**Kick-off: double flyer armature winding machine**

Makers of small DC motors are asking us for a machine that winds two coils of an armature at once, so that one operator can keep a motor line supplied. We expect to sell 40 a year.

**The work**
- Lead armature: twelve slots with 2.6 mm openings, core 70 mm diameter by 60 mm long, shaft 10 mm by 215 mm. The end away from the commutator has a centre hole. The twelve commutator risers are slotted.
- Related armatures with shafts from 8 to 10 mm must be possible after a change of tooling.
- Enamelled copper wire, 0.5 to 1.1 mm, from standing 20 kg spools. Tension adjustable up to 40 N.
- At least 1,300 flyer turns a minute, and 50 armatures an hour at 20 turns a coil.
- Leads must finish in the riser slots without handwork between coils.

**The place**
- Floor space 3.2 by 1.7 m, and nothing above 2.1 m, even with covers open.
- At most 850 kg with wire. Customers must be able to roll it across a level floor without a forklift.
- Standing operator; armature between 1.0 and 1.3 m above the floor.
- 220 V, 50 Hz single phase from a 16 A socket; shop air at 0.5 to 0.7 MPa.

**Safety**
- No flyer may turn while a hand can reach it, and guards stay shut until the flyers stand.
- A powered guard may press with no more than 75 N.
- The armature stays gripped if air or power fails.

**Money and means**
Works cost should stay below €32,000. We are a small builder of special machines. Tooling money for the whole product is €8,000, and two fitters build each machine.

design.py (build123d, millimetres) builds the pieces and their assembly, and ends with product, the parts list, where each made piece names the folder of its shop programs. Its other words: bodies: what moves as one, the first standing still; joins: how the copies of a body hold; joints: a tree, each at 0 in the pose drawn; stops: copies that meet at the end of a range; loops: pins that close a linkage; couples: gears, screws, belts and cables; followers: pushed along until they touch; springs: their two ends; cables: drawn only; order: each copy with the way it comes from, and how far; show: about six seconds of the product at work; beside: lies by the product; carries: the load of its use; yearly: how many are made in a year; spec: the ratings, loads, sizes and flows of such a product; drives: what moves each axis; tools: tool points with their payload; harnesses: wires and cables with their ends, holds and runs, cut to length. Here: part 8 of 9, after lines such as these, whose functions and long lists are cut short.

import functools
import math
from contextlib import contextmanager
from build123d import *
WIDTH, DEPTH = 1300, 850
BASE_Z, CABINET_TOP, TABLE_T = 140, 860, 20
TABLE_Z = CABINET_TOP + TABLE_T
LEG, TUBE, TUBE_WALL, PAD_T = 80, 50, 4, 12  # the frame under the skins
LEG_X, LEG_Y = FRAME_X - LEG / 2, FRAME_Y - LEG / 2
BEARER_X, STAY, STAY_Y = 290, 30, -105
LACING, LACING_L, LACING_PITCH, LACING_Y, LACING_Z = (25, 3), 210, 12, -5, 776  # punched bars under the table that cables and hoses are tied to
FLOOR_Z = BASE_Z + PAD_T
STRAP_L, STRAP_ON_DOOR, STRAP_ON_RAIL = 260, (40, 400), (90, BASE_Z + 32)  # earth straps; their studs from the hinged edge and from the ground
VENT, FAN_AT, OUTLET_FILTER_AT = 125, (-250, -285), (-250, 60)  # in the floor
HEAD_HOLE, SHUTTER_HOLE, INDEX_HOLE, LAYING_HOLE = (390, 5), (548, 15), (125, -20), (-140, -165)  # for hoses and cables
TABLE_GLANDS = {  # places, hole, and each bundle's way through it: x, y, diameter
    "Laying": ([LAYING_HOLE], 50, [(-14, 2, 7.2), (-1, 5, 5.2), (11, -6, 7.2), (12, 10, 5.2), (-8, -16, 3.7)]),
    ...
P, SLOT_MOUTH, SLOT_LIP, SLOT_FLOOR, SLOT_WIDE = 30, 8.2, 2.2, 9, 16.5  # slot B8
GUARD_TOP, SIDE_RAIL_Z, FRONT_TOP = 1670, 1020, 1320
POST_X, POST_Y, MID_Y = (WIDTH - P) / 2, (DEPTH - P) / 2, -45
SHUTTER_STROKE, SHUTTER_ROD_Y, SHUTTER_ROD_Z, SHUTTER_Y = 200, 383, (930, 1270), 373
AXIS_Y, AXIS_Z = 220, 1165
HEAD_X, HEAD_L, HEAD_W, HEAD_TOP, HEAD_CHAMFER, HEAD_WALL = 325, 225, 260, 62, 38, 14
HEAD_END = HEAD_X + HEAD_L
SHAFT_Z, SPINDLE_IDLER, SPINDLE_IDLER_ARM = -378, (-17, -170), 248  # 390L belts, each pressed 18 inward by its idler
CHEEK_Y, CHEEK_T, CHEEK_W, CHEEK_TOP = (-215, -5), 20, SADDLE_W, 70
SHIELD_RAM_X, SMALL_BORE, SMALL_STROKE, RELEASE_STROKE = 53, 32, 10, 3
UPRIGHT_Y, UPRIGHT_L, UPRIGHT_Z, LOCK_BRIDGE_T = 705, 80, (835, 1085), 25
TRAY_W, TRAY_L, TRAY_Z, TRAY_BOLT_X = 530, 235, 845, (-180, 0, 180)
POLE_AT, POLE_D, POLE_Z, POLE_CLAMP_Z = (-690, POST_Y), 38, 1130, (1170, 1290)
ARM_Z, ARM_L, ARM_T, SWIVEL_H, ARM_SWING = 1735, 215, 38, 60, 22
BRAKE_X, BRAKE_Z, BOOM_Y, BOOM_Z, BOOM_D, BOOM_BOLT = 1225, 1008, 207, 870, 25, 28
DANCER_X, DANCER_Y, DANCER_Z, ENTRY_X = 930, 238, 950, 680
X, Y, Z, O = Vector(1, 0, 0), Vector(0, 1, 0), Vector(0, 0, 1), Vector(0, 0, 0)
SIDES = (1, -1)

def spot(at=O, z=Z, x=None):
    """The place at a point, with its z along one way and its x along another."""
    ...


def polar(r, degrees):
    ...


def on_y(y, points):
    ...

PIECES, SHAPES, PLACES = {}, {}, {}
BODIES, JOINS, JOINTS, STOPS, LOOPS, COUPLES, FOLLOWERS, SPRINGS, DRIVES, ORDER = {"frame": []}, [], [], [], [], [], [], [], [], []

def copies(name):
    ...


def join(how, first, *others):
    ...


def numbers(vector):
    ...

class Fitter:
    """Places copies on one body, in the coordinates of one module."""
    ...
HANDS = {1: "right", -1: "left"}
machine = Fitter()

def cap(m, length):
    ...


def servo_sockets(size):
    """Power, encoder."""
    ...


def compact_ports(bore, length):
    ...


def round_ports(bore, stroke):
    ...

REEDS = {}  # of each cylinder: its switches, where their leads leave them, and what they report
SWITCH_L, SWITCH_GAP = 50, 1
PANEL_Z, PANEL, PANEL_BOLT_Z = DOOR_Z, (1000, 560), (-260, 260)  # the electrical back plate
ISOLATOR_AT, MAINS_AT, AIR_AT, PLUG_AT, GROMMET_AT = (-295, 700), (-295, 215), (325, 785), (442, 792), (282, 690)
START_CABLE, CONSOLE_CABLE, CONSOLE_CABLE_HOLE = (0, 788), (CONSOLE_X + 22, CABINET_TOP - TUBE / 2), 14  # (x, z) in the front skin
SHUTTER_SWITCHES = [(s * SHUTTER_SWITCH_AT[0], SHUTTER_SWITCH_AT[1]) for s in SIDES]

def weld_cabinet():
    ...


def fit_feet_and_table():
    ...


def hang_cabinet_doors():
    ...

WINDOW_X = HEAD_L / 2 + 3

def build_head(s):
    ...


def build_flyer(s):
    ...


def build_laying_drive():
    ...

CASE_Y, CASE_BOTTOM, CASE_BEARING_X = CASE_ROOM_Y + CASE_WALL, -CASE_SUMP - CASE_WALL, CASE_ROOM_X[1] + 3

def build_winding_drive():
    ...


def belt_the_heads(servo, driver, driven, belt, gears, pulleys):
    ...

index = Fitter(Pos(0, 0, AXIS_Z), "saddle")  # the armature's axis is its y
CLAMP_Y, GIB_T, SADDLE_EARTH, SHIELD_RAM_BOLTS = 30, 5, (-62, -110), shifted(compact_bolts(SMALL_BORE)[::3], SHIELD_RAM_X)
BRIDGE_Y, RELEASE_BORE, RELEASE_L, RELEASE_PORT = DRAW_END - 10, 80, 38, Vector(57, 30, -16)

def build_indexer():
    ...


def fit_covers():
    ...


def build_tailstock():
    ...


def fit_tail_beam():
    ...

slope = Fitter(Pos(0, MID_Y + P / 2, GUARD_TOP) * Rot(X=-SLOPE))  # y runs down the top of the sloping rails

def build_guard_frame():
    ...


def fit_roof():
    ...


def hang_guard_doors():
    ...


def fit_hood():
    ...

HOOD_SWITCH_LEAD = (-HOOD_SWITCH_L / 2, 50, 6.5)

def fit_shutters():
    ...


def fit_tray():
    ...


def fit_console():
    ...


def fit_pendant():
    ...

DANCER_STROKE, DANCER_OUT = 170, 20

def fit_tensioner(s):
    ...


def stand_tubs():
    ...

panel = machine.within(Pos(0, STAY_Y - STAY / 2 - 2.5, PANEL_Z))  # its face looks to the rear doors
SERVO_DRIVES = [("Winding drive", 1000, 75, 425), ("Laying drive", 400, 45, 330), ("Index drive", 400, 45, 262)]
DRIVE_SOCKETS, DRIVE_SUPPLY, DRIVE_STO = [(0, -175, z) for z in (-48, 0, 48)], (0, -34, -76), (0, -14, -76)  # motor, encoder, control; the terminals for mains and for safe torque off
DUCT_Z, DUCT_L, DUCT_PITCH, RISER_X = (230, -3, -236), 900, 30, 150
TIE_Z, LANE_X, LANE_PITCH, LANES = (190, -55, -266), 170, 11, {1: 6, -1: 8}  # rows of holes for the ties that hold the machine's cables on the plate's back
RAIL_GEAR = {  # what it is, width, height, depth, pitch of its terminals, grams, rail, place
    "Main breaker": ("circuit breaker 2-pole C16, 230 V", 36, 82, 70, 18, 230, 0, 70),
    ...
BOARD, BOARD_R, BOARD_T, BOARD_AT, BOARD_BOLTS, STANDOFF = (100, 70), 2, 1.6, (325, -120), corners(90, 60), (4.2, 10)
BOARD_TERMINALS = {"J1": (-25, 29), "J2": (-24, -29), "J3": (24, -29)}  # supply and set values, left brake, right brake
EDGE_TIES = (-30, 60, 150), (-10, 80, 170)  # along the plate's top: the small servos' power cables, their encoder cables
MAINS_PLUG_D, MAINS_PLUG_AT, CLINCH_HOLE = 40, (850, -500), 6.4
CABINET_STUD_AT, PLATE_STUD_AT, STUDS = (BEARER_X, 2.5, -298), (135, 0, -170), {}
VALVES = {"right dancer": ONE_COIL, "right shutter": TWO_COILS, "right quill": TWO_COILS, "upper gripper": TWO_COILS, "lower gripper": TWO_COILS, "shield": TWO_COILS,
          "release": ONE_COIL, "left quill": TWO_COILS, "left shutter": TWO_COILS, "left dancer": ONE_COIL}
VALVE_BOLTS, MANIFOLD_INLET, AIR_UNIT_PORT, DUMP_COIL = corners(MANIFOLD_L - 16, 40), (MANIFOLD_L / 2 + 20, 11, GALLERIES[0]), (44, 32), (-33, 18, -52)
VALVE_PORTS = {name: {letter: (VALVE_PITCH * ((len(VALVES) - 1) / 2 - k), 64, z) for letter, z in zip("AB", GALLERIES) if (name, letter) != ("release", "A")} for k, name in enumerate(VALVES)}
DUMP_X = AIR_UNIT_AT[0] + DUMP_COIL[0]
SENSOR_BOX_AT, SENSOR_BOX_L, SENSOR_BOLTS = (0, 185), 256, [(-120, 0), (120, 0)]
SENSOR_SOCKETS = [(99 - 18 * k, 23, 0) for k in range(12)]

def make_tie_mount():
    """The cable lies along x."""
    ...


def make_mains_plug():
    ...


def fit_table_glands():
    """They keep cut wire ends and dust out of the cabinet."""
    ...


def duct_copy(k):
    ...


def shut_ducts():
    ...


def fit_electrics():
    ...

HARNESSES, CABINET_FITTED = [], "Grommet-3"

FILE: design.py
def mouth(copy, at, out=X, by="fitting"):
    """An end on a copy, given in its piece's own coordinates."""
    name, _, n = copy.rpartition("-")
    here = Fitter(PLACES[name][int(n) - 1])
    return {"on": copy, "by": by, "at": here.point(at), "out": here.way(out)}


PLUG_LENGTHS = {"ferrule": 5, "ring M4": 11, "ring M5": 11, "ring M6": 11, "M8 3": 30, "M8 6": 30, "D-sub 9": 34, "D-sub 15": 34, "D-sub 25": 34, "pluggable 3.81 4": 10, "pluggable 5.08 4": 10,
                "Mini-Fit 2x2": 11, "Micro-Fit 2x2": 8}
HOSE_BORES = {4: 2.5, 6: 4, 8: 5}


def behind(place):
    """Where the free length starts."""
    return Vector(place["at"]) + Vector(place.get("out", O)) * PLUG_LENGTHS.get(place.get("by"), 0)


def sleeved(place):
    """From a table gland's middle to its far mouth: the bundle runs straight there."""
    return Vector(place["along"]) * (TABLE_T / 2 + 1) if "table gland" in place.get("by", "") else O


def bowed(places, *stations):
    """A springy run through named ends and holds, and points between them; each free length is that of the fair curve."""
    listed, start, points = [stations[0]], places[stations[0]], []
    for station in stations[1:]:
        if isinstance(station, str):
            finish = places[station]
            tangents = [Vector(place["along"]) if "along" in place else Vector(place["out"]) * s for s, place in zip(SIDES, (start, finish))]
            curve = Edge.make_spline([behind(start) + sleeved(start), *points, behind(finish) - sleeved(finish)], tangents)
            count = math.ceil(curve.length / 45)
            listed += [math.ceil(curve.length + sleeved(start).length + sleeved(finish).length), *([round(v) for v in curve @ (k / count)] for k in range(1, count)), station]
            start, points = finish, []
        else:
            points.append(Vector(station))
    return listed


def tie(copy, face, out, along):
    """A cable tie on a point of a copy's face."""
    return {"tie": copy, "face": Vector(face), "out": out, "along": along}


def mount(copy, face, out, along, fitter=machine, way=None, travel=120):
    """Sticks a tie mount onto a copy."""
    join("glue", pad := fitter.put(make_tie_mount, spot(face, out, along), way or out, travel), copy)
    return tie(pad, Vector(face) + out * 5, out, along)


def fork(at, along):
    """Where a bundle parts."""
    return {"face": Vector(at), "out": O, "along": Vector(along).normalized()}


def holding(hold, d):
    """A tie, gland or fork for a bundle so thick."""
    return {**{how: hold[how] for how in ("tie", "by") if how in hold}, "at": numbers(hold["face"] + hold["out"] * (d / 2 + 0.1)), "along": numbers(hold["along"])}


def laced(s, bridge, outward=1):
    """Across the lacing bar of that side; its bridges are counted from the machine's middle."""
    return tie(f"Lacing bar-{1 + (s < 0)}", (s * BEARER_X, bridge * LACING_PITCH, LACING_Z), Z, X * s * outward)


def through_the_table(gland, k=0, along=Z, copy=1):
    places, _, ways = TABLE_GLANDS[gland]
    return {"by": f"{gland} table gland-{copy}", "face": Vector(places[copy - 1]) + Vector(*ways[k][:2], TABLE_Z + 1 - TABLE_T / 2), "out": O, "along": along}


def down_through(gland, k, copy=1):
    hold = through_the_table(gland, k, -Z, copy)
    return [hold["face"] + Z * 28, hold, hold["face"] - Z * 28]


def hose(d, start, finish, colour="green"):
    return {"kind": f"{colour} PU hose {d}x{HOSE_BORES[d]}", "d": d, "from": start, "to": finish}


def add_harness(name, ends, holds, runs, **contents):
    """It is laid as soon as all that it lies on is there."""
    HARNESSES.append({"name": name, "after": ORDER[-1]["put"][0], "ends": ends, "holds": holds, "runs": runs, **contents})


def pipe_cylinder(valve, cylinder, ports, inputs, way, last=(), d=6, colour="green", out=X):
    """Hoses and switch leads run as one bundle along the way, from its first hold to its last.
    ports: the cylinder's, by the valve's A and B; inputs: sockets of the sensor box; last: points on the way to all of the cylinder's ends."""
    ends, lines = {}, []
    for letter, port in ports.items():
        ends.update({f"valve {letter}": mouth("Valve manifold-1", VALVE_PORTS[valve][letter], Y), f"port {letter}": mouth(cylinder, port, out)})
        lines.append(hose(d, f"valve {letter}", f"port {letter}", colour))
    for n, (switch, lead, signal) in zip(inputs, REEDS.get(cylinder, ())):
        ends.update({f"input {n}": {**mouth("Sensor box-1", SENSOR_SOCKETS[n - 1], Y, "M8 3"), "keyed": "marker sleeves"}, f"switch {n}": mouth(switch, lead, X, "lead")})
        lines.append({"kind": "2x0.14 flex cable", "d": 3, "from": f"input {n}", "to": f"switch {n}", "cores": [["+24V", "1", "1", "brown", 0.01], [signal, "3", "2", "blue", 0.01]]})
    sizes = [line["d"] for line in lines]
    holds = {f"h{k}": holding(station, max(sum(sizes[:2]), 1.2 * math.hypot(*sizes))) for k, station in enumerate(way) if isinstance(station, dict)}
    places, trunk = {**ends, **holds}, [f"h{k}" if isinstance(station, dict) else station for k, station in enumerate(way)]
    tails = [bowed(places, *stations) for line in lines for stations in ((line["from"], trunk[0]), (trunk[-1], *last, line["to"]))]
    add_harness(valve.capitalize(), ends, holds, [bowed(places, *trunk), *tails], cables=lines)


def pipe_the_machine():
    """The air supply, the indexer's four cylinders and the quills."""
    x, y = AIR_UNIT_PORT
    ends = {"inlet": mouth("Air inlet-1", Z * -22, -Z), "filter": mouth("Air service unit-1", (x, y, 0))}
    holds = {"leg": holding(mount("Leg-1", (LEG_X - 20, LEG_Y - LEG / 2, 620), -Y, -Z, way=[Y * -150, X * 100]), 8)}
    add_harness("Air to the filter", ends, holds, [bowed({**ends, **holds}, "inlet", (585, AIR_AT[0] + 2, 745), "leg", (580, 220, 470), (560, -30, 395), "filter")], cables=[hose(8, "inlet", "filter")])
    ends = {"filter": mouth("Air service unit-1", (-x, y, 0), -X), "valves": mouth("Valve manifold-1", MANIFOLD_INLET)}
    add_harness("Air to the valves", ends, {}, [bowed(ends, "filter", (BEARER_X, -62, 460), "valves")], cables=[hose(8, "filter", "valves")])

    def rising(k):
        return [tie("Cross lacing bar-1", ((13 - 2 * k) * LACING_PITCH, LACING_Y, LACING_Z + 9 - LACING[0]), Y, Z), through_the_table("Index", k)]

    def on_saddle(copy, y, z, slant):
        return mount(copy, (CHEEK_W / 2, y, z), X, Vector(0, *polar(1, slant)), machine.on("saddle"), travel=80)
    ports = dict(zip("AB", compact_ports(SMALL_BORE, 70)))
    pipe_cylinder("upper gripper", "Small cylinder-3", ports, [5], [*rising(0), (165, -20, 1060), (145, -15, 1205), on_saddle("Tower block-1", 30, AXIS_Z + 125, 55)])
    pipe_cylinder("lower gripper", "Small cylinder-2", ports, [6], [*rising(2), (107, -14, 935), on_saddle("Index saddle-1", 5, 974, 45)], [(86, 95, 978)])
    pipe_cylinder("shield", "Small cylinder-1", ports, [7], [*rising(1), (120, -20, 960), on_saddle("Front cheek-1", 5, 1045, 90)], [(122, -25, 1130)])
    pipe_cylinder("release", "Release cylinder-1", {"B": RELEASE_PORT}, [8],
                  [*rising(3), (106, -26, 930), on_saddle("Index saddle-1", -45, 974, 130), (102, -185, 1100), (73, -225, 1127), (59, -248, 1129), fork((59, -275, 1135), -Y)], d=4, out=Z)
    for n, (s, side) in enumerate(HANDS.items(), 1):
        (x, y), notch = HEAD_HOLE, HEAD_X + WINDOW_X - 4
        way = [laced(s, 1), through_the_table(f"{side.capitalize()} head"), (s * (x + 14), y + 20, 960), (s * notch, AXIS_Y - HEAD_W / 2 - 2, 999), fork((s * (notch - 5), 112, 1000), (-0.35 * s, 1, 0))]
        pipe_cylinder(f"{side} quill", f"Quill cylinder-{n}", dict(zip("AB", compact_ports(40, 68))), {1: (3, 4), -1: (9, 10)}[s], way, colour="black")


def pipe_shutter(s, cylinder):
    side = HANDS[s].capitalize()
    pads = [mount(f"{side} head housing-1", (s * HEAD_END, AXIS_Y - HEAD_W / 2 + 13, z), X * s, Z, way=[X * s * 10, Y * -120, Y * -450]) for z in (1020, 1170)]
    way = [laced(s, 4), (s * 470, 25, 785), through_the_table("Shutter", copy=1 + (s < 0)), *pads, fork((s * 545, 180, 1285), (-0.25 * s, 1, 0.35))]
    pipe_cylinder(f"{HANDS[s]} shutter", cylinder, dict(zip("AB", round_ports(16, SHUTTER_STROKE))), [], way)


def pipe_dancer(s, cylinder):
    """Its regulated air lies above the piston and draws the wheel down against the wire; without wire it sinks to its switch."""
    y, z = GROMMET_AT
    way = [laced(s, 8), (s * 430, 135, 740), (s * 560, y - 20, z), (s * WIDTH / 2, y, z - 5), fork((s * 720, y - 6, z - 5), (s, -0.15, 0))]
    pipe_cylinder(f"{HANDS[s]} dancer", cylinder, dict(zip("AB", round_ports(20, DANCER_STROKE))), [{1: 1, -1: 12}[s]], way)


SERVO_CABLES = [  # name, kind, diameter, the drive's plug, cores
    ("power", "4x0.75 screened robot cable", 7.2, "pluggable 5.08 4", [("U", "brown", 4.5), ("V", "black", 4.5), ("W", "grey", 4.5), ("PE", "green-yellow", 0)]),
    ("encoder", "4x0.25 screened robot cable", 5.2, "D-sub 9", [("+5V", "red", 0.2), ("0V", "black", 0.2), ("D+", "blue", 0.02), ("D-", "white", 0.02)]),
]


def servo_line(k, axis, motor, size, by):
    """The two ends and the cable: k is 0 for power and 1 for the encoder."""
    (_, kind, d, plug, cores), start, finish = SERVO_CABLES[k], f"{axis} motor", f"{axis} drive"
    ends = {start: {**mouth(motor, servo_sockets(size)[k], Y, by), "keyed": "coded inserts"},
            finish: {**mouth(f"{finish}-1", DRIVE_SOCKETS[k], -Y, plug), "row": numbers(Z), "keyed": "marker sleeves and cable lengths"}}
    return ends, {"kind": kind, "d": d, "from": start, "to": finish,
                  "cores": [[net if net == "PE" else f"{axis} {net}", str(pin), str(pin), colour, amps] for pin, (net, colour, amps) in enumerate(cores, 1)]}


def lay_servo_cables():
    """The winding servo's go round the plate's side; those of the small servos are tied along its top, and come down in front of their drives."""
    (hx, hy), top = LAYING_HOLE, PANEL[1] / 2
    for k, (name, _, d, *_) in enumerate(SERVO_CABLES):
        ends, line = servo_line(k, "Winding", "Winding servo case-1", 130, "M17 4")
        ends[line["to"]]["exit"] = numbers(X)
        way = [[x + 10 * k, y, z] for x, y, z in ((260, 160, 440), (480, 30, 470), (545, -130, 530), (525, -280, 590))]
        add_harness(f"Winding {name}", ends, {}, [[line["from"], 900, *way, line["to"]]], cables=[line], after=CABINET_FITTED)
        (ends, laying), (more, indexing) = (servo_line(k, axis, f"Small servo case-{n}", 60, ("Mini-Fit 2x2", "Micro-Fit 2x2")[k]) for n, axis in enumerate(("Laying", "Index"), 1))
        holds = {f"t{n}": holding(tie("Back plate-1", panel.point((x, 1.25, top) if k else (x, 0, top - 7)), Z if k else -Y, X), 2 * d) for n, x in enumerate(EDGE_TIES[k], 1)}
        glands = {f"g{n + 1}": holding(through_the_table("Laying", 2 * n + k, -Z), d) for n in range(2)}
        places = {**ends, **more, **holds, **glands}
        runs = [bowed(places, "Laying motor", "g1", "t1"), bowed(places, *holds), bowed(places, "Index motor", (hx + 12, hy + 15 * k + 6, 970), "g2", "t1")]
        for end in (laying["to"], indexing["to"]):
            x, y, z = places[end]["at"]
            runs.append(bowed(places, "t3", (x - 12 * SIDES[k] - 8, -235, PANEL_Z + top + 8 * k), (x - 12 * SIDES[k], y - 68 - 18 * k, z + 90), end))
        add_harness(f"Small servo {name}", {**ends, **more}, {**holds, **glands}, runs, cables=[laying, indexing], after=CABINET_FITTED)


def lay_mains_cord():
    gland, plug = mouth("Mains gland-1", Z * 14, Z), machine.put(make_mains_plug, spot((*MAINS_PLUG_AT, MAINS_PLUG_D / 2), X), Z)
    HARNESSES.append({"name": "Mains cord", "after": plug,
                      "ends": {"wall": mouth(plug, O, -Z, "mould"), "rail": terminals("Mains terminals", BELOW, 3)[0]},
                      "holds": {"gland": {"by": "Mains gland-1", "at": gland["at"], "along": gland["out"]}},
                      "runs": [["wall", 430, [770, -470, 15], [732, -370, 55], [730, -300, 160], "gland", 800, [400, -270, 190], [80, -225, 190], [-25, -195, 270], "rail"]],
                      "cables": [{"kind": "3x2.5 black rubber cable", "d": 10.4, "from": "wall", "to": "rail",
                                  "cores": [["L", "1", "1", "brown", 10], ["N", "2", "2", "blue", 10], ["PE", "3", "3", "green-yellow", 0]]}]})


# ---- single wires in the ducts. Each link takes the next free terminals of its two devices.
ABOVE, BELOW, TERMINALS_TAKEN = 1, -1, {}


def terminals(device, side, count):
    """An end on a device's upper or lower terminals, and the duct that runs past them."""
    _, wide, high, deep, pitch, _, rail, _ = RAIL_GEAR[device]
    per_row, taken = int(wide / pitch), TERMINALS_TAKEN.get((device, side), 0)
    taken += -taken % per_row if taken % per_row + count > per_row else 0
    TERMINALS_TAKEN[device, side] = taken + count
    at = (pitch * (taken % per_row + (count - per_row) / 2), max(22 - deep, -34) - 16 * (taken // per_row), side * high / 2)
    return {**mouth(f"{device}-1", at, Z * side, "ferrule"), "row": numbers(X), "pitch": pitch}, rail + (side == BELOW)


def board_terminal(ref):
    """An end on the brake board, and the duct that runs past it."""
    u, v = BOARD_TERMINALS[ref]
    end = mouth("Brake board-1", (u, v + math.copysign(5, v), BOARD_T + 4), Y * math.copysign(1, v), "ferrule")
    return {"board": end.pop("on"), "ref": ref, **end}, 1 + (v < 0)


def run(places, *stations, slack=1):
    """Through named ends and holds, and points between them; each free length is that of its way, with the corners cut."""
    listed, way = [stations[0]], [behind(places[stations[0]])]
    for station in stations[1:]:
        way.append(behind(places[station]) if isinstance(station, str) else Vector(station))
        if isinstance(station, str):
            legs = [b - a for a, b in zip(way, way[1:]) if (b - a).length > 0.1]
            cut = sum(min(a.length, b.length, 20) * (1 - math.cos(math.radians(a.get_angle(b)))) / 4 for a, b in zip(legs, legs[1:]))
            listed += [round(slack * sum(leg.length for leg in legs) - cut), *map(numbers, way[1:-1]), station]
            way = [behind(places[station])]
    return listed


def duct_slot(end):
    return DUCT_PITCH * round(end["at"][0] / DUCT_PITCH)


def wire_up(name, ends, way, wires, after=CABINET_FITTED, **how):
    """wires: (net, size and colour, amps), pin for pin from the first end to the second."""
    ends = dict(zip("ab", ends))
    HARNESSES.append({"name": name, "after": after, "ends": ends, "runs": [{"via": run(ends, "a", *way, "b"), "dressed": True, **how}],
                      "wires": [[net, f"a.{pin}", f"b.{pin}", kind, amps] for pin, (net, kind, amps) in enumerate(wires, 1)]})


def link(name, start, finish, wires, beyond=()):
    """start, finish: (device, side), or (end, duct); beyond: the way on from the duct's left end, to a device that is not on the plate."""
    (a, first), (b, last) = (terminals(*place, len(wires)) if isinstance(place[0], str) else place for place in (start, finish))
    y, shift = -14 - 8 * (len(HARNESSES) % 4), 5 * (len(HARNESSES) % 3 - 1)

    def into(end, duct):
        x, z, side = duct_slot(end), DUCT_Z[duct], -end["out"][2]
        return [(x, y, z + 18 * side), (x, y, z + shift / 2)]
    riser = [(RISER_X + shift / 2, y, DUCT_Z[duct] + shift / 2) for duct in (first, last) if first != last]
    way = into(a, first) + riser + ([(-DUCT_L / 2 - 5, y, DUCT_Z[last]), *beyond] if beyond else into(b, last)[::-1])
    along, duct = max((abs(way[k][0] - way[k + 1][0]), duct) for k, duct in ((1, first), (1 + len(riser), last)))
    wire_up(name, (a, b), [panel.point(p) for p in dict.fromkeys(way)], wires, **({"in": duct_copy(duct)} if along > 100 + 80 * len(riser) else {}))


def live(net, size, amps):
    return net, f"{size} mm2 {'blue' if net[0] == 'N' else 'brown'}", amps


def earth(size):
    return "PE", f"{size} mm2 green-yellow", 0


def low_volts(*nets, amps=0.3):
    return [(net, f"0.5 mm2 {'red' if net == '+24V' else 'black' if net == '0V' else 'white'}", amps) for net in nets]


def wire_mains():
    """Terminals, isolator, breaker; then through the 10 A fuse and the contactor to the drives, and through the 2 A fuse to the power supply."""
    row, (y, z) = ("Mains terminals", ABOVE), (ISOLATOR_AT[0] - panel.point(O)[1], ISOLATOR_AT[1] - PANEL_Z)
    for name, start, duct, up, nets in (("Isolator feed", row, 1, -1, ("L", "N")), ("Isolator return", ("Main breaker", ABOVE), 0, 1, ("L1", "N1"))):
        isolator = {"on": "Isolator-1", "by": "ferrule", "at": [45 - WIDTH / 2, ISOLATOR_AT[0], ISOLATOR_AT[1] + 4 * up], "out": numbers(X), "row": numbers(Y), "pitch": 8}
        link(name, start, (isolator, duct), [live(net, 2.5, 10) for net in nets], [(-500, -60, DUCT_Z[duct]), (-540, y, z + 25 * up), (-570, y, z + 4 * up)])
    link("Supply neutral", row, ("Power supply", BELOW), [earth(1.5), live("N2", 1.5, 0.5)])
    link("Supply live", ("Fuse holder", ABOVE), ("Power supply", BELOW), [live("L4", 1.5, 0.5)])
    link("Fuse feed", ("Main breaker", BELOW), ("Fuse holder", BELOW), [live("L2", 2.5, 10)])
    link("Neutral bar", ("Main breaker", BELOW), row, [live("N2", 2.5, 10)])
    link("Contactor coil", ("Safety relay", ABOVE), ("Contactor", ABOVE), low_volts("Late 24V", "0V"))
    link("Contactor live", ("Fuse holder", ABOVE), ("Contactor", ABOVE), [live("L3", 1.5, 9)])
    link("Contactor neutral", row, ("Contactor", ABOVE), [live("N2", 1.5, 9)])
    link("Drive bars", ("Contactor", BELOW), row, [live(net, 1.5, 9) for net in ("L5", "N5")])
    for name, watts, *_ in SERVO_DRIVES:
        supply = {**mouth(f"{name}-1", DRIVE_SUPPLY, -Z, "ferrule"), "row": numbers(X), "pitch": 7.5}
        link(f"{name} supply", row, (supply, 1), [*(live(net, 1.5, watts / 200) for net in ("L5", "N5")), earth(1.5)])
    link("Contactor feedback", ("Contactor", BELOW), ("Safety relay", BELOW), low_volts("Mirror out", "Mirror back"))
    for name, *_ in SERVO_DRIVES:
        inputs = {**mouth(f"{name}-1", DRIVE_STO, -Z, "ferrule"), "row": numbers(X), "pitch": 3.5}
        link(f"{name} torque off", ("Safety relay", BELOW), (inputs, 1), low_volts("STO 1", "STO 2", "0V"))


def bond_metal():
    """Back plate, cabinet and index saddle each have an earth terminal of their own."""
    TERMINALS_TAKEN["Mains terminals", BELOW] = TERMINALS_TAKEN["Mains terminals", ABOVE]
    screw, = index.screws(cap(5, 12), on_y(CHEEK_Y[0] + CHEEK_T + 1, [SADDLE_EARTH]), -Y)
    (hx, hy), (net, kind, amps) = LAYING_HOLE, earth(2.5)
    way = [(-110, -190, 1050), (hx - 5, hy - 25, 990), *down_through("Laying", 4), (hx - 35, hy + 5, 815), (-225, -100, 805), *lane(-1, 6)]
    lay("Saddle earth", {**mouth(screw, -Z, -X, "ring M5"), "row": numbers(Y)}, way, terminals("Mains terminals", BELOW, 1)[0], 3.7, 1, wires=[[net, "unit.1", "rail.1", kind + " flex", amps]])
    for name, way in (("cabinet", [(85, -182, 320), (110, -182, 230), (240, -128, 207)]), ("plate", [(84, -140, 337)])):
        wire_up(f"{name.capitalize()} earth", (terminals("Mains terminals", BELOW, 1)[0], ring_lug(STUDS[name], -X)), way, [earth(2.5)])


def ring_lug(stud, out):
    end = mouth(stud, Z * 3, Z, "ring M6")
    return {**end, "row": end["out"], "out": numbers(out)}


def strap_door(name, stud):
    """The strap rises beside the hinge, with slack for the door's swing."""
    ends = {"frame": ring_lug(STUDS[name], Z), "door": ring_lug(stud, -Z)}
    belly = (behind(ends["frame"]) + behind(ends["door"])) / 2 + Vector(ends["door"]["row"]) * 55
    add_harness(f"{name.capitalize()} earth", ends, {}, [["frame", STRAP_L, numbers(belly), "door"]], wires=[["PE", "frame.1", "door.1", "2.5 mm2 green-yellow flex", 0]])


def wire_controls():
    for device in ("Safety relay", "Controller"):
        link(f"{device} supply", ("Power supply", ABOVE), (device, ABOVE), low_volts("+24V", "0V", amps=2))
    link("Output supply", ("Safety relay", ABOVE), ("Controller", ABOVE), low_volts("Safe 24V", "Shut 24V", "Reset", "Unlock", amps=1))
    for k, (name, _, _, x) in enumerate(SERVO_DRIVES):
        nets = ["+24V", "0V", *(f"{name} {signal}" for signal in ("pulse", "sense", "enable", "alarm"))]
        ends = {"plc": mouth("Controller-1", (-45 + 45 * k, -82, 0), -Y, "D-sub 9"), "drive": mouth(f"{name}-1", DRIVE_SOCKETS[2], -Y, "D-sub 15")}
        ends = {key: {**end, "row": numbers(X), "exit": numbers(Z), "keyed": "marker sleeves and cable lengths"} for key, end in ends.items()}
        slot, y, z = duct_slot(ends["plc"]), -29 - 6 * k, DUCT_Z[0]
        way = map(panel.point, ((slot - 8, -75, z - 45), (slot - 4, y - 3, z - 18), (slot + 4, y, z - 4), (slot + 25, y, z + 6), (RISER_X + 45, y, z + 6), (x - 10, -105, z + 20), (x, -180, z + 5)))
        HARNESSES.append({"name": f"{name} control", "after": CABINET_FITTED, "ends": ends, "runs": [{"via": run(ends, "plc", *way, "drive"), "dressed": True, **({"in": duct_copy(0)} if x - RISER_X < 200 else {})}],
                          "cables": [cable("6x0.14 screened cable", "plc", "drive", nets, 0.05)]})


# ---- the machine's cables come down the back of the plate, and up through its lowest duct to the control terminals
CABLE_SIZES = {"3x0.14 cable": 3.5, "4x0.25 cable": 4.8, "2x0.5 cable": 5, "10x0.25 cable": 6.8, "14x0.25 cable": 7.9, "19x0.25 cable": 8.6,
               "6x0.14 cable": 4.9, "6x0.14 screened cable": 5, "5x0.25 screened robot cable": 5.7}
CORE_COLOURS = ("brown", "blue", "black", "white", "grey", "pink", "red", "violet", "orange", "yellow", "green", "white-blue", "brown-red", "white-red",
                "grey-pink", "red-blue", "white-grey", "grey-brown", "white-pink")


def cable(kind, start, finish, nets, amps):
    return {"kind": kind, "d": CABLE_SIZES[kind], "from": start, "to": finish, "cores": [[net, str(pin), str(pin), core_colour(net, pin), amps] for pin, net in enumerate(nets, 1)]}


def core_colour(net, pin):
    return "green-yellow" if net == "PE" else CORE_COLOURS[pin - 1]


def lane(s, k):
    x = s * (LANE_X + LANE_PITCH * (k + 0.5))
    return [panel.point((x, 14, TIE_Z[0] + 55)), *(tie("Back plate-1", panel.point((x, 2.5, z)), Y, -Z) for z in TIE_Z)]


def across_the_bar(s):
    """Toward the plate, over the cross lacing bar."""
    x, y = s * 15 * LACING_PITCH, LACING_Y + 9 - LACING[0]
    return [(x, y + 30, LACING_Z + 3), tie("Cross lacing bar-1", (x, y, LACING_Z), Z, -Y), (x, y - 45, LACING_Z + 3)]


def laced_to_lane(s, k):
    """Inward over the lacing bar, the outer lanes' cables nearest to the plate."""
    y, z = -(k + 1) * LACING_PITCH, LACING_Z + 3
    return [(s * (BEARER_X + 35), y, z), laced(s, -(k + 1), -1), (s * (BEARER_X - 35), y, z), *lane(s, k)]


def under_the_plate(x, end, thin):
    """From a lane round the plate's lower edge, and along the lowest duct if the cable is thin and its terminal far."""
    slot, y, low, z = duct_slot(end), -27 - 7 * (len(HARNESSES) % 3), -312 - 7 * (len(HARNESSES) % 5), DUCT_Z[2]
    entry = DUCT_PITCH * round(x / DUCT_PITCH) if thin and abs(x - slot) > 250 else slot
    s = math.copysign(1, entry - slot)
    along = [(entry - s, y, z - 6), (entry - s * 14, y, z + 6), (slot + s * 14, y, z - 6), (slot + s, y, z + 6)] * (entry != slot)
    bight = [(x + (entry - x) * (1 - u) / 2, 9 + (y - 9) * (1 - u) / 2, low + 20 * (1 - v)) for u, v in (polar(1, angle) for angle in range(0, 181, 45))]
    return [panel.point(p) for p in (*bight, (entry, y, z - 18), *along, (slot, y, z + 18))], bool(along)


def lay(name, start, way, finish, d, moving=0, **contents):
    """way: points and ties. Thin cables are dressed along it, but for so many first stretches that move."""
    places, stations, runs = {"unit": start, "rail": finish}, ["unit"], []
    tail, ducted = under_the_plate(way[-1]["face"].X, finish, d <= 5) if isinstance(way[-1], dict) else ([], False)
    for station in [*way, *tail, "rail"]:
        if isinstance(station, dict):
            held, station = station, f"t{len(runs) + 1}"
            places[station] = holding(held, d)
        stations.append(station)
        if isinstance(station, str):
            loose = len(runs) < moving
            runs.append({"via": run(places, *stations, slack=1.02 if loose else 1), **({} if loose or d > 5 else {"dressed": True})})
            stations = [station]
    runs[-1].update({"in": duct_copy(2), "dressed": True} if ducted else {})
    ends = {key: places.pop(key) for key in ("unit", "rail")}
    add_harness(name, ends, places, runs, **contents)


def lay_cable(name, kind, nets, amps, start, way, finish=None, moving=0):
    """Without a finish it goes to the next control terminals."""
    lay(name, start, way, finish or terminals("Control terminals", BELOW, len(nets))[0], CABLE_SIZES[kind], moving, cables=[cable(kind, "unit", "rail", nets, amps)])
    return nets


def fan_out(nets, ends, contacts, spare):
    """The jacket of the last cable ends in a case, and its cores go on to the ends. contacts: (core, end and pin), ..."""
    harness = HARNESSES[-1]
    harness["runs"] += [["unit", round(math.dist(harness["ends"]["unit"]["at"], end["at"])) + spare, key] for key, end in ends.items()]
    harness["ends"].update(ends)
    harness["wires"] = [[nets[pin - 1], f"unit.{pin}", contact, f"0.25 mm2 {core_colour(nets[pin - 1], pin)}", 0.05] for pin, contact in contacts]


def lay_cabinet_cables():
    """The valves, whose two commons and dump valve are fed by the safety relay; the cylinders' switches, and the home switches."""
    row, (hx, hy), ix, window = ("Control terminals", ABOVE), HEAD_HOLE, INDEX_HOLE[0], HEAD_X + WINDOW_X

    def low_tie(x):
        return [tie("Back plate-1", panel.point((x, 2.5, TIE_Z[2])), Y, -Z)]
    nets = lay_cable("Valves", "19x0.25 cable", ["Safe 24V", "Shut 24V", *(f"{valve.capitalize()} {coil}" for valve, coils in VALVES.items() for coil in coils)], 0.1,
                     {**mouth("Valve manifold-1", (0, 12, -30), -Z, "D-sub 25"), "row": numbers(X)}, low_tie(0))
    link("Valve commons", row, ("Safety relay", BELOW), low_volts(*nets[:2]))
    link("Right valve outputs", row, ("Controller", BELOW), low_volts(*nets[2:11]))
    link("Left valve outputs", row, ("Controller", BELOW), low_volts(*nets[11:]))
    nets = lay_cable("Cylinder switches", "14x0.25 cable", ["+24V", *(f"Switch {n + 1}" for n in range(len(SENSOR_SOCKETS)))], 0.02,
                     mouth("Sensor box-1", (-SENSOR_BOX_L / 2, 13, -9), -X, "lead"), [panel.point((-160, 15, 165)), panel.point((-LANE_X - 4, 12, 125)), *lane(-1, 0)[2:]])
    link("Switch inputs", row, ("Controller", BELOW), low_volts(*nets))
    nets = []
    for n, (axis, way) in enumerate((
            ("Flyer", [(165, 153, 787), (190, 145, 835), mount("Table-1", (195, 100, CABINET_TOP), -Z, -Y), (192, 65, 848), *across_the_bar(1), *lane(1, 1)]),
            ("Laying", [(510, 172, 947), (520, 155, 965), (508, 140, 988), (470, 135, 1010), (window + 7, 112, 1005), (window + 7, 70, 1005), (hx + 36, hy + 5, 965), *down_through("Right head", 1), (375, -30, 795), *laced_to_lane(1, 2)]),
            ("Index", [(36, -140, 1162), (85, -130, 1115), (ix + 3, -85, 1020), *down_through("Index", 4), (ix + 35, -80, 800), *lane(1, 0)])), 1):
        nets += lay_cable(f"{axis} home", "3x0.14 cable", ["+24V", "0V", f"{axis} home"], 0.02, mouth(f"Home switch-{n}", Z * SWITCH_L, Z, "lead"), way, moving=axis == "Index")
    link("Home inputs", row, ("Controller", BELOW), low_volts(*nets))
    nets = lay_cable("Dump valve", "2x0.5 cable", ["Safe 24V", "0V"], 0.2, mouth("Air service unit-1", DUMP_COIL, -Z, "lead"), low_tie(DUMP_X))
    link("Dump valve output", row, ("Safety relay", BELOW), low_volts(*nets))


def lay_start_cable():
    (x, z), under = START_CABLE, AXIS_Z + SHAFT_Z + CASE_BOTTOM
    way = [(x, UPRIGHT_Y + UPRIGHT_L + 25, 828), mount("Tail upright-1", (x, UPRIGHT_Y + 55, UPRIGHT_Z[0]), -Z, -Y), mount("Tray front-1", (x, DEPTH / 2 + TRAY_L - P / 2, TRAY_Z - P / 2), -Z, -Y),
           (x, DEPTH / 2 + 25, z), (x, DEPTH / 2 - 25, z), (x, AXIS_Y + 120, under - 8), mount("Gear case-1", (x, AXIS_Y, under), -Z, -Y), (x, AXIS_Y - 110, under - 8), *across_the_bar(-1), *lane(-1, 1)]
    nets = lay_cable("Start button", "4x0.25 cable", ["+24V", "0V", "Start", "Start lamp"], 0.02, mouth("Start box-1", (0, 25, -52), -Z, "lead"), way)
    link("Start input", ("Control terminals", ABOVE), ("Controller", BELOW), low_volts(*nets))


def lay_console_cable(pads, earth_screw):
    """To the four buttons, the emergency stop and the case."""
    (x, z), row, keys = CONSOLE_CABLE, ("Control terminals", ABOVE), ("Run", "Halt", "Home", "Jog")
    nets = ["+24V", *keys, *(f"Stop {channel} {way}" for channel in "12" for way in ("out", "back")), "PE"]
    lay_cable("Console", "10x0.25 cable", nets, 0.05, {"by": "strip", "at": [x, DEPTH / 2 + 8, z], "along": numbers(Y)}, [(x, 340, z), *pads, (x - 3, 10, 845), (x - 8, -30, 808), *laced_to_lane(-1, 2)])
    ends = {key: {**mouth(f"Push button-{n}", (11, 0, -32), X, "ferrule"), "row": numbers(Z), "pitch": 6} for n, key in enumerate(keys, 1)}
    ends["Stop"] = {**mouth("Emergency stop-1", (-11, 0, -26), -X, "ferrule"), "row": numbers(Z), "pitch": 5}
    ends["Case"] = {**mouth(earth_screw, -Z, X, "ring M4"), "row": numbers(Y)}
    contacts = [(1, f"{key}.1") for key in keys] + [(pin, f"{key}.2") for pin, key in enumerate(keys, 2)] + [(5 + pin, f"Stop.{pin}") for pin in range(1, 5)]
    fan_out(nets, ends, contacts + [(len(nets), "Case.1")], 60)
    HARNESSES[-1]["after"] = earth_screw
    link("Button inputs", row, ("Controller", BELOW), low_volts(*nets[:5]))
    link("Stop channels", row, ("Safety relay", BELOW), low_volts(*nets[5:-1]))
    link("Console earth", row, ("Mains terminals", ABOVE), [earth(0.75)])


def lay_guard_cables():
    """The three door switches lie in series, in two channels; the hood and each shutter have their own inputs."""
    kind, inside, z, row = "6x0.14 cable", POST_X - P / 2, GUARD_TOP - P / 2, ("Control terminals", ABOVE)

    def socket(n, s):
        return mouth(f"Interlock switch-{n}", (24 * s, 6.5, -10), X * s, "M8 6")

    def channels(name):
        return [f"{name} {channel} {way}" for channel in "12" for way in ("out", "back")]

    def locking(name):
        return [*channels(name), "Lock", "0V"]

    def down_the_post(s):
        post = f"Middle post-{1 + (s < 0)}"
        return [*(mount(post, (s * inside, MID_Y, high), X * -s, -Z, way=[X * -s * 60, Y * -100, Z * (GUARD_TOP + 50 - high)]) for high in (1480, 1090)),
                (s * 600, MID_Y + 10, 980), *down_through("Shutter", 1, 1 + (s < 0)), (s * 490, -40, 785), *laced_to_lane(s, 3)]
    for s, n, name in ((1, 3, "Right door"), (-1, 1, "Bay door")):
        way = [mount(f"Rear rail-{1 + (s < 0)}", (s * 250, P / 2 - POST_Y, z), Y, X * -s), (s * 200, -386, z - 12), (s * 165, -392, z - 26), (s * 135, -430, z - 24), (s * 100, -465, z - 12)]
        lay_cable(name, kind, locking(name), 0.35, socket(n, -s), way, socket(2, s))
    way = [mount("Rear rail-2", (-560, P / 2 - POST_Y, z), Y, -X), (8 - inside, -387, z), *(mount("Roof rail-2", (-inside, y, z), X, Y) for y in (-330, -140)), (8 - inside, MID_Y - 12, z - 30)]
    link("Door channels", row, ("Safety relay", BELOW), low_volts(*lay_cable("Guard doors", kind, locking("Doors"), 0.5, socket(1, -1), way + down_the_post(-1))))
    way = [slope.point((inside - 7, 130, -68)), *down_the_post(1)]
    link("Hood channels", row, ("Safety relay", BELOW), low_volts(*lay_cable("Hood", kind, locking("Hood"), 0.25, mouth("Hood switch-1", HOOD_SWITCH_LEAD, -X, "lead"), way)))
    for n, (s, (x, y)) in enumerate(zip(SIDES, SHUTTER_SWITCHES), 1):
        name, aside = f"{HANDS[s].capitalize()} shutter", x - s * 4
        way = [(x, y, CABINET_TOP - 32), (aside, y - 50, CABINET_TOP - 32), (aside, y - 110, CABINET_TOP - 8), mount("Table-1", (aside, 95, CABINET_TOP), -Z, -Y), (aside, -50, CABINET_TOP - 8)]
        nets = lay_cable(f"{name} switch", "4x0.25 cable", channels(name), 0.05, mouth(f"Shutter switch-{n}", Z * SWITCH_L, Z, "lead"), way + lane(s, LANES[s] - 1))
        link(f"{name} channels", row, ("Safety relay", BELOW), low_volts(*nets))


def through_the_end(s, aside, k):
    """In by the grommet, above the dancer's hoses, and on to a lane."""
    y, z = GROMMET_AT[0] + aside, GROMMET_AT[1] + 6
    return [(s * (WIDTH / 2 + 25), y, z), (s * (WIDTH / 2 - 25), y, z), (s * (570 - aside), y - 60, z + 10), (s * (470 - aside), 20 + aside, z + 25), *laced_to_lane(s, k)]


def lay_pendant_cable(pad, case, stud):
    """From the panel and the case's earth stud through both swivels, the arm and the pole."""
    (x, y), (dx, dy), row = POLE_AT, polar(ARM_L, 90 + ARM_SWING), ("Control terminals", ABOVE)
    neck, shoulder = ([(x + dx * part, y + dy * part, ARM_Z + high) for part, high in ((end, -SWIVEL_H), (end, -15), (abs(end - 0.1), 18))] for end in (1, 0))
    way = [*neck, pad, *shoulder[::-1], (x, y, POLE_Z - 20), (x + 5, y - 25, 1010), mount("Front post-2", (-WIDTH / 2, POST_Y, 930), -X, -Z), (x - 5, 340, 750), (x - 30, 302, 702), *through_the_end(-1, 5, 4)]
    jacket = {"by": "strip", "at": case.point(Z * -25), "along": numbers(-Z), "body": case.body}
    nets = lay_cable("Touch panel", "5x0.25 screened robot cable", ["+24V", "0V", "RS-485 A", "RS-485 B", "PE"], 0.35, jacket, way)
    ends = {"panel": {**mouth("Touch panel-1", (40, 34, 0), Y, "pluggable 3.81 4"), "row": case.way(X), "fitted_in_place": True}, "case": ring_lug(stud, Z)}
    fan_out(nets, ends, [*((pin, f"panel.{pin}") for pin in range(1, 5)), (5, "case.1")], 45)
    link("Touch panel port", row, ("Controller", BELOW), low_volts(*nets[:-1]))
    link("Pendant earth", row, ("Mains terminals", ABOVE), [earth(0.75)])


BRAKE_LOOP = [(90, 275, -5), (130, 272, -32), (158, 268, -75), (166, 262, -125), (143, 255, -178), (90, 248, -212), (15, 238, -224), (-60, 225, -213), (-120, 212, -192), (-158, BOOM_Y, -156)]


def lay_brake_cables():
    """Each hangs in a loop round its plate's outer edge, and goes on under the boom."""
    under = BOOM_Z - BOOM_D / 2
    link("Tension setting", ("Controller", BELOW), board_terminal("J1"), low_volts("+24V", "0V", "Right tension", "Left tension", amps=0.6))
    for n, (s, ref, k) in enumerate(((1, "J3", 4), (-1, "J2", 5)), 1):
        name, (outer, inner) = f"{HANDS[s].capitalize()} brake", (tie(f"Boom-{n}", (s * x, BOOM_Y, under), -Z, X * -s) for x in (1040, 790))
        loop = [(s * (BRAKE_X + u), y, BRAKE_Z + v) for u, y, v in BRAKE_LOOP]
        way = [*loop, outer, (s * DANCER_X, BOOM_Y - 4, under - 14), inner, (s * 750, BOOM_Y + 5, under - 10), (s * 705, 265, 720), *through_the_end(s, -5, k)]
        lay_cable(name, "2x0.5 cable", ["Brake 24V", name], 0.25, mouth(f"Tension brake-{n}", (s * 52, 0, -40), X * s, "lead"), way, board_terminal(ref)[0])


def lay_fan_cable():
    rail, _ = terminals("Control terminals", BELOW, 2)
    way = [(FAN_AT[0] + 110, FAN_AT[1] + 10, FLOOR_Z + 45), *(panel.point((duct_slot(rail), -42, DUCT_Z[2] + z)) for z in (-65, -18, 18))]
    nets = lay_cable("Fan", "2x0.5 cable", ["Fan", "0V"], 0.2, mouth("Filter fan-1", ((VENT - 1) / 2, 0, 45), X, "lead"), way, rail)
    link("Fan output", ("Control terminals", ABOVE), ("Controller", BELOW), low_volts(*nets))


# ======================================================================================================================
# The machine, in the order of assembly
# ======================================================================================================================
weld_cabinet()
fit_feet_and_table()
fit_table_glands()
under_table = build_winding_drive()
fit_tray()
fit_tail_beam()
build_laying_drive()
for side in SIDES:
    build_head(side)
belt_the_heads(*under_table)
for side in SIDES:
    build_flyer(side)
build_indexer()
build_tailstock()
fit_electrics()
lay_mains_cord()
wire_mains()
bond_metal()
wire_controls()
lay_cabinet_cables()
lay_start_cable()
pipe_the_machine()
fit_covers()
build_guard_frame()
fit_shutters()
hang_guard_doors()
fit_console()
fit_hood()
lay_guard_cables()
fit_roof()
fit_pendant()
stand_tubs()
for side in SIDES:
    fit_tensioner(side)
lay_brake_cables()
hang_cabinet_doors()
lay_fan_cable()
shut_ducts()
lay_servo_cables()

if __name__ == "__main__":
    assembly = Compound(children=[
        *copies("Reed switch"),  # Reed switch
        *copies("Small servo case"),  # Small servo case
        *copies("Small servo shaft"),  # Small servo shaft
        *copies("Wire wheel hub"),  # Wire wheel hub
        *copies("Wire wheel"),  # Wire wheel
        *copies("Bearing nut"),  # Bearing nut
        *copies("Eyelet"),  # Eyelet
        *copies("Home switch"),  # Home switch
        *copies("Grease nipple"),  # Grease nipple
        *copies("Leg"),  # Leg
        *copies("Foot pad"),  # Foot pad
        *copies("Long rail"),  # Long rail
        *copies("Apron rail"),  # Apron rail
        *copies("End rail"),  # End rail
        *copies("Table bearer"),  # Table bearer
        *copies("Panel stay"),  # Panel stay
        *copies("Table lug"),  # Table lug
        *copies("Lacing bar"),  # Lacing bar
        *copies("Cross lacing bar"),  # Cross lacing bar
        *copies("Cabinet floor"),  # Cabinet floor
        *copies("Filter fan"),  # Filter fan
        *copies("Outlet filter"),  # Outlet filter
        *copies("Rear skin"),  # Rear skin
        *copies("Front skin"),  # Front skin
        *copies("Right skin"),  # Right skin
        *copies("Left skin"),  # Left skin
        *copies("Small door"),  # Small door
        *copies("Wide latch door"),  # Wide latch door
        *copies("Wide plain door"),  # Wide plain door
        *copies("Pivot lug"),  # Pivot lug
        *copies("Door stop"),  # Door stop
        *copies("Small door seal"),  # Small door seal
        *copies("Wide door seal"),  # Wide door seal
        *copies("Shoot bolt case"),  # Shoot bolt case
        *copies("Shoot bolt"),  # Shoot bolt
        *copies("Latch case"),  # Latch case
        *copies("Latch barrel"),  # Latch barrel
        *copies("Latch cam"),  # Latch cam
        *copies("Levelling foot"),  # Levelling foot
        *copies("Castor fork"),  # Castor fork
        *copies("Castor wheel"),  # Castor wheel
        *copies("Table"),  # Table
        *copies("Right head housing"),  # Right head housing
        *copies("Left head housing"),  # Left head housing
        *copies("Spindle belt guard"),  # Spindle belt guard
        *copies("Head window"),  # Head window
        *copies("Head sole"),  # Head sole
        *copies("Switch post"),  # Switch post
        *copies("Guide rail"),  # Guide rail
        *copies("Guide block"),  # Guide block
        *copies("Laying carriage"),  # Laying carriage
        *copies("Right ball screw"),  # Right ball screw
        *copies("Right ball nut"),  # Right ball nut
        *copies("Left ball screw"),  # Left ball screw
        *copies("Left ball nut"),  # Left ball nut
        *copies("Screw support"),  # Screw support
        *copies("Screw support race"),  # Screw support race
        *copies("Coupling"),  # Coupling
        *copies("Quill cylinder"),  # Quill cylinder
        *copies("Quill piston"),  # Quill piston
        *copies("Quill sleeve"),  # Quill sleeve
        *copies("Quill wiper"),  # Quill wiper
        *copies("Quill"),  # Quill
        *copies("Quill spacer"),  # Quill spacer
        *copies("Quill yoke"),  # Quill yoke
        *copies("Flyer spindle"),  # Flyer spindle
        *copies("Drive sleeve"),  # Drive sleeve
        *copies("Sleeve ring"),  # Sleeve ring
        *copies("Spindle pulley"),  # Spindle pulley
        *copies("Stop collar"),  # Stop collar
        *copies("Fixed pulley"),  # Fixed pulley
        *copies("Flyer"),  # Flyer
        *copies("Flyer arm"),  # Flyer arm
        *copies("Counterweight"),  # Counterweight
        *copies("Planet shaft"),  # Planet shaft
        *copies("Planet pulley"),  # Planet pulley
        *copies("Form hub"),  # Form hub
        *copies("Retaining ring"),  # Retaining ring
        *copies("Form plate"),  # Form plate
        *copies("Form pin"),  # Form pin
        *copies("Form bushing"),  # Form bushing
        *copies("Winding form"),  # Winding form
        *copies("Stop dog"),  # Stop dog
        *copies("Dog spring"),  # Dog spring
        *copies("Form side plate"),  # Form side plate
        *copies("Form spring"),  # Form spring
        *copies("Form belt"),  # Form belt
        *copies("Link shaft"),  # Link shaft
        *copies("Laying pulley"),  # Laying pulley
        *copies("Laying bracket"),  # Laying bracket
        *copies("Upper laying cover"),  # Upper laying cover
        *copies("Lower laying cover"),  # Lower laying cover
        *copies("Laying belt"),  # Laying belt
        *copies("Winding servo case"),  # Winding servo case
        *copies("Winding servo shaft"),  # Winding servo shaft
        *copies("Pillow block"),  # Pillow block
        *copies("Pillow race"),  # Pillow race
        *copies("Pillow packer"),  # Pillow packer
        *copies("Cross shaft"),  # Cross shaft
        *copies("Input cross shaft"),  # Input cross shaft
        *copies("Gear case"),  # Gear case
        *copies("Shaft seal"),  # Shaft seal
        *copies("Oil plug"),  # Oil plug
        *copies("Reversing gear"),  # Reversing gear

        *copies("Shaft pulley"),  # Shaft pulley
        *copies("Motor pulley"),  # Motor pulley
        *copies("Motor hanger"),  # Motor hanger
        *copies("Hanger foot"),  # Hanger foot
        *copies("Motor belt guard"),  # Motor belt guard
        *copies("Pulley guard"),  # Pulley guard
        *copies("Inner guard cheek"),  # Inner guard cheek
        *copies("Motor belt"),  # Motor belt
        *copies("Spindle belt"),  # Spindle belt
        *copies("Index bed"),  # Index bed
        *copies("Index saddle"),  # Index saddle
        *copies("Gib"),  # Gib
        *copies("Feed nut"),  # Feed nut
        *copies("Feed screw"),  # Feed screw
        *copies("Feed plate"),  # Feed plate
        *copies("Handwheel"),  # Handwheel
        *copies("Clamp lever"),  # Clamp lever
        *copies("Rear cheek"),  # Rear cheek
        *copies("Front cheek"),  # Front cheek
        *copies("Index top"),  # Index top
        *copies("Tower block"),  # Tower block
        *copies("Upper gripper arm"),  # Upper gripper arm
        *copies("Lower gripper arm"),  # Lower gripper arm
        *copies("Small cylinder"),  # Small cylinder
        *copies("Small piston"),  # Small piston
        *copies("Gripper tube"),  # Gripper tube
        *copies("Gripper hook"),  # Gripper hook
        *copies("Index spindle"),  # Index spindle
        *copies("Index spacer"),  # Index spacer
        *copies("Collet"),  # Collet
        *copies("Draw bar"),  # Draw bar
        *copies("Spring cap"),  # Spring cap
        *copies("Collet spring"),  # Collet spring
        *copies("Release cylinder"),  # Release cylinder
        *copies("Release piston"),  # Release piston
        *copies("Release bridge"),  # Release bridge
        *copies("Release pillar"),  # Release pillar
        *copies("Index pulley"),  # Index pulley
        *copies("Index motor pulley"),  # Index motor pulley
        *copies("Index belt"),  # Index belt
        *copies("Index cover"),  # Index cover
        *copies("Inner shield"),  # Inner shield
        *copies("Outer shield"),  # Outer shield
        *copies("Shield yoke"),  # Shield yoke
        *copies("Shield spacer"),  # Shield spacer
        *copies("Armature core"),  # Armature core
        *copies("Commutator"),  # Commutator
        *copies("Tail beam"),  # Tail beam
        *copies("Tail upright"),  # Tail upright
        *copies("Lock bridge"),  # Lock bridge
        *copies("Rod block"),  # Rod block
        *copies("Tail guide rod"),  # Tail guide rod
        *copies("Tail bush block"),  # Tail bush block
        *copies("Tail slide"),  # Tail slide
        *copies("Tail head"),  # Tail head
        *copies("Centre rod"),  # Centre rod
        *copies("Live centre"),  # Live centre
        *copies("Centre point"),  # Centre point
        *copies("Lever hub"),  # Lever hub
        *copies("Lever stick"),  # Lever stick
        *copies("Ball knob"),  # Ball knob
        *copies("Toggle link"),  # Toggle link
        *copies("Lock knob"),  # Lock knob
        *copies("Start box"),  # Start box
        *copies("Start button"),  # Start button
        *copies("Corner post"),  # Corner post
        *copies("Bay post"),  # Bay post
        *copies("Middle post"),  # Middle post
        *copies("Front post"),  # Front post
        *copies("Gate post"),  # Gate post
        *copies("Rear sill"),  # Rear sill
        *copies("Rear rail"),  # Rear rail
        *copies("Front sill"),  # Front sill
        *copies("Front rail"),  # Front rail
        *copies("Bay rail"),  # Bay rail
        *copies("Bay tie"),  # Bay tie
        *copies("Side rail"),  # Side rail
        *copies("Roof rail"),  # Roof rail
        *copies("Cross beam"),  # Cross beam
        *copies("Sloping rail"),  # Sloping rail
        *copies("Hood stile"),  # Hood stile
        *copies("Hood rail"),  # Hood rail
        *copies("Slot nut"),  # Slot nut
        *copies("End cap"),  # End cap
        *copies("Grey end cap"),  # Grey end cap
        *copies("Side pane"),  # Side pane
        *copies("Sloped pane"),  # Sloped pane
        *copies("Wire port"),  # Wire port
        *copies("Lower side pane"),  # Lower side pane
        *copies("Front pane"),  # Front pane
        *copies("Bay pane"),  # Bay pane
        *copies("Roof"),  # Roof
        *copies("Bay floor"),  # Bay floor
        *copies("Knee plate"),  # Knee plate
        *copies("Hinge fixed leaf"),  # Hinge fixed leaf
        *copies("Hinge moving leaf"),  # Hinge moving leaf
        *copies("Hood hinge fixed leaf"),  # Hood hinge fixed leaf
        *copies("Hood hinge moving leaf"),  # Hood hinge moving leaf
        *copies("Door handle"),  # Door handle
        *copies("Handle post"),  # Handle post
        *copies("Hood handle"),  # Hood handle
        *copies("Hinge stile"),  # Hinge stile
        *copies("Handle stile"),  # Handle stile
        *copies("Side door rail"),  # Side door rail
        *copies("Bay door rail"),  # Bay door rail
        *copies("Side door pane"),  # Side door pane
        *copies("Bay door pane"),  # Bay door pane
        *copies("Interlock switch"),  # Interlock switch
        *copies("Interlock magnet"),  # Interlock magnet
        *copies("Strut tube"),  # Strut tube
        *copies("Strut rod"),  # Strut rod
        *copies("Strut foot"),  # Strut foot
        *copies("Strut lug"),  # Strut lug
        *copies("Hood rest"),  # Hood rest
        *copies("Hood pane"),  # Hood pane
        *copies("Hood apron"),  # Hood apron
        *copies("Hood switch"),  # Hood switch
        *copies("Hood striker"),  # Hood striker
        *copies("Shutter"),  # Shutter
        *copies("Shutter switch"),  # Shutter switch
        *copies("Shutter magnet"),  # Shutter magnet
        *copies("Rod holder"),  # Rod holder
        *copies("Shutter rod"),  # Shutter rod
        *copies("Shutter slider"),  # Shutter slider
        *copies("Shutter lug"),  # Shutter lug
        *copies("Shutter bracket"),  # Shutter bracket
        *copies("Shutter cylinder"),  # Shutter cylinder
        *copies("Shutter piston"),  # Shutter piston
        *copies("Tray back"),  # Tray back
        *copies("Tray front"),  # Tray front
        *copies("Tray side"),  # Tray side
        *copies("Tray board"),  # Tray board
        *copies("Console case"),  # Console case
        *copies("Console plate"),  # Console plate
        *copies("Emergency stop"),  # Emergency stop
        *copies("Push button"),  # Push button
        *copies("Swivel cup"),  # Swivel cup
        *copies("Swivel stem"),  # Swivel stem
        *copies("Pendant pole"),  # Pendant pole
        *copies("Pole flange"),  # Pole flange
        *copies("Pole clamp"),  # Pole clamp
        *copies("Pendant arm"),  # Pendant arm
        *copies("Pendant case"),  # Pendant case
        *copies("Pendant lid"),  # Pendant lid
        *copies("Touch panel"),  # Touch panel
        *copies("Touch screen"),  # Touch screen
        *copies("Boom socket"),  # Boom socket
        *copies("Boom"),  # Boom
        *copies("Boom clamp"),  # Boom clamp
        *copies("Tensioner plate"),  # Tensioner plate
        *copies("Tension brake"),  # Tension brake
        *copies("Tension brake shaft"),  # Tension brake shaft
        *copies("Brake wheel"),  # Brake wheel
        *copies("Outlet bar"),  # Outlet bar
        *copies("Felt pad"),  # Felt pad
        *copies("Wiper sleeve"),  # Wiper sleeve
        *copies("Wiper screw"),  # Wiper screw
        *copies("Eyelet post"),  # Eyelet post
        *copies("Dancer cylinder"),  # Dancer cylinder
        *copies("Dancer piston"),  # Dancer piston
        *copies("Dancer collar"),  # Dancer collar
        *copies("Dancer head"),  # Dancer head
        *copies("Entry bracket"),  # Entry bracket
        *copies("Tub wall"),  # Tub wall
        *copies("Tub floor"),  # Tub floor
        *copies("Tub lid"),  # Tub lid
        *copies("Spool"),  # Spool
        *copies("Spool wire"),  # Spool wire
        *copies("Back plate"),  # Back plate
        *copies("Brake board"),  # Brake board
        *copies("Sensor box"),  # Sensor box
        *copies("Din rail"),  # Din rail
        *copies("Earth stud"),  # Earth stud
        *copies("Tie mount"),  # Tie mount
        *copies("Valve manifold"),  # Valve manifold
        *copies("Air service unit"),  # Air service unit
        *copies("Isolator"),  # Isolator
        *copies("Mains gland"),  # Mains gland
        *copies("Mains plug"),  # Mains plug
        *copies("Air inlet"),  # Air inlet
        *copies("Blanking plug"),  # Blanking plug
        *copies("Grommet"),  # Grommet
        *copies("Nut M20"),  # Nut M20
        *copies("Cap screw M12x20"),  # Cap screw M12x20
        *copies("Laying table gland"),  # Laying table gland
        *copies("Index table gland"),  # Index table gland
        *copies("Right head table gland"),  # Right head table gland
        *copies("Left head table gland"),  # Left head table gland
        *copies("Shutter table gland"),  # Shutter table gland
        *copies("Key 8x7x25"),  # Key 8x7x25
        *copies("Set screw M6x10"),  # Set screw M6x10
        *copies("Bearing 6005 outer ring"),  # Bearing 6005 outer ring
        *copies("Bearing 6005 inner ring"),  # Bearing 6005 inner ring
        *copies("Set screw M6x6"),  # Set screw M6x6
        *copies("Cap screw M4x6"),  # Cap screw M4x6
        *copies("Cap screw M8x30"),  # Cap screw M8x30
        *copies("Flange screw M10x70"),  # Flange screw M10x70
        *copies("Cap screw M8x25"),  # Cap screw M8x25
        *copies("Thin nut M8x1"),  # Thin nut M8x1
        *copies("Flange screw M8x30"),  # Flange screw M8x30
        *copies("Button screw M5x10"),  # Button screw M5x10
        *copies("Button screw M8x20"),  # Button screw M8x20
        *copies("Button screw M6x30"),  # Button screw M6x30
        *copies("Slot cover 470"),  # Slot cover 470
        *copies("Slot cover 235"),  # Slot cover 235
        *copies("Dowel 8x28"),  # Dowel 8x28
        *copies("Cap screw M8x35"),  # Cap screw M8x35
        *copies("Cap screw M4x16"),  # Cap screw M4x16
        *copies("Cap screw M6x20"),  # Cap screw M6x20
        *copies("Cap screw M5x20"),  # Cap screw M5x20
        *copies("Cap screw M4x25"),  # Cap screw M4x25
        *copies("Cap screw M6x50"),  # Cap screw M6x50
        *copies("Cap screw M10x45"),  # Cap screw M10x45
        *copies("Key 5x5x18"),  # Key 5x5x18
        *copies("Set screw M4x5"),  # Set screw M4x5
        *copies("Cap screw M5x16"),  # Cap screw M5x16
        *copies("Bearing 6007 outer ring"),  # Bearing 6007 outer ring
        *copies("Bearing 6007 inner ring"),  # Bearing 6007 inner ring
        *copies("Dowel 8x70"),  # Dowel 8x70
        *copies("Cap screw M10x70"),  # Cap screw M10x70
        *copies("Key 10x6x25"),  # Key 10x6x25
        *copies("Cap screw M5x12"),  # Cap screw M5x12
        *copies("Cap screw M6x35"),  # Cap screw M6x35
        *copies("Set screw M5x8"),  # Set screw M5x8
        *copies("Idler hub 30"),  # Idler hub 30
        *copies("Idler roller 30"),  # Idler roller 30
        *copies("Cap screw M8x20"),  # Cap screw M8x20
        *copies("Bearing 688 outer ring"),  # Bearing 688 outer ring
        *copies("Bearing 688 inner ring"),  # Bearing 688 inner ring
        *copies("Set screw M8x8"),  # Set screw M8x8
        *copies("Button screw M6x16"),  # Button screw M6x16
        *copies("Bearing 6003 outer ring"),  # Bearing 6003 outer ring
        *copies("Bearing 6003 inner ring"),  # Bearing 6003 inner ring
        *copies("Shoulder screw 12x35"),  # Shoulder screw 12x35
        *copies("Cap screw M6x25"),  # Cap screw M6x25
        *copies("Cap screw M8x60"),  # Cap screw M8x60
        *copies("Set screw M8x30"),  # Set screw M8x30
        *copies("Key 4x4x16"),  # Key 4x4x16
        *copies("Dowel 3x8"),  # Dowel 3x8
        *copies("Key 8x7x16"),  # Key 8x7x16
        *copies("Idler hub 24"),  # Idler hub 24
        *copies("Idler roller 24"),  # Idler roller 24
        *copies("Cap screw M6x100"),  # Cap screw M6x100
        *copies("Cap screw M5x30"),  # Cap screw M5x30
        *copies("Cap screw M5x40"),  # Cap screw M5x40
        *copies("Cap screw M8x120"),  # Cap screw M8x120
        *copies("Shoulder screw 8x4"),  # Shoulder screw 8x4
        *copies("Shoulder screw 8x10"),  # Shoulder screw 8x10
        *copies("Clinch nut M5"),  # Clinch nut M5
        *copies("Standoff M3x10"),  # Standoff M3x10
        *copies("Cap screw M3x6"),  # Cap screw M3x6
        *copies("Button screw M4x6"),  # Button screw M4x6
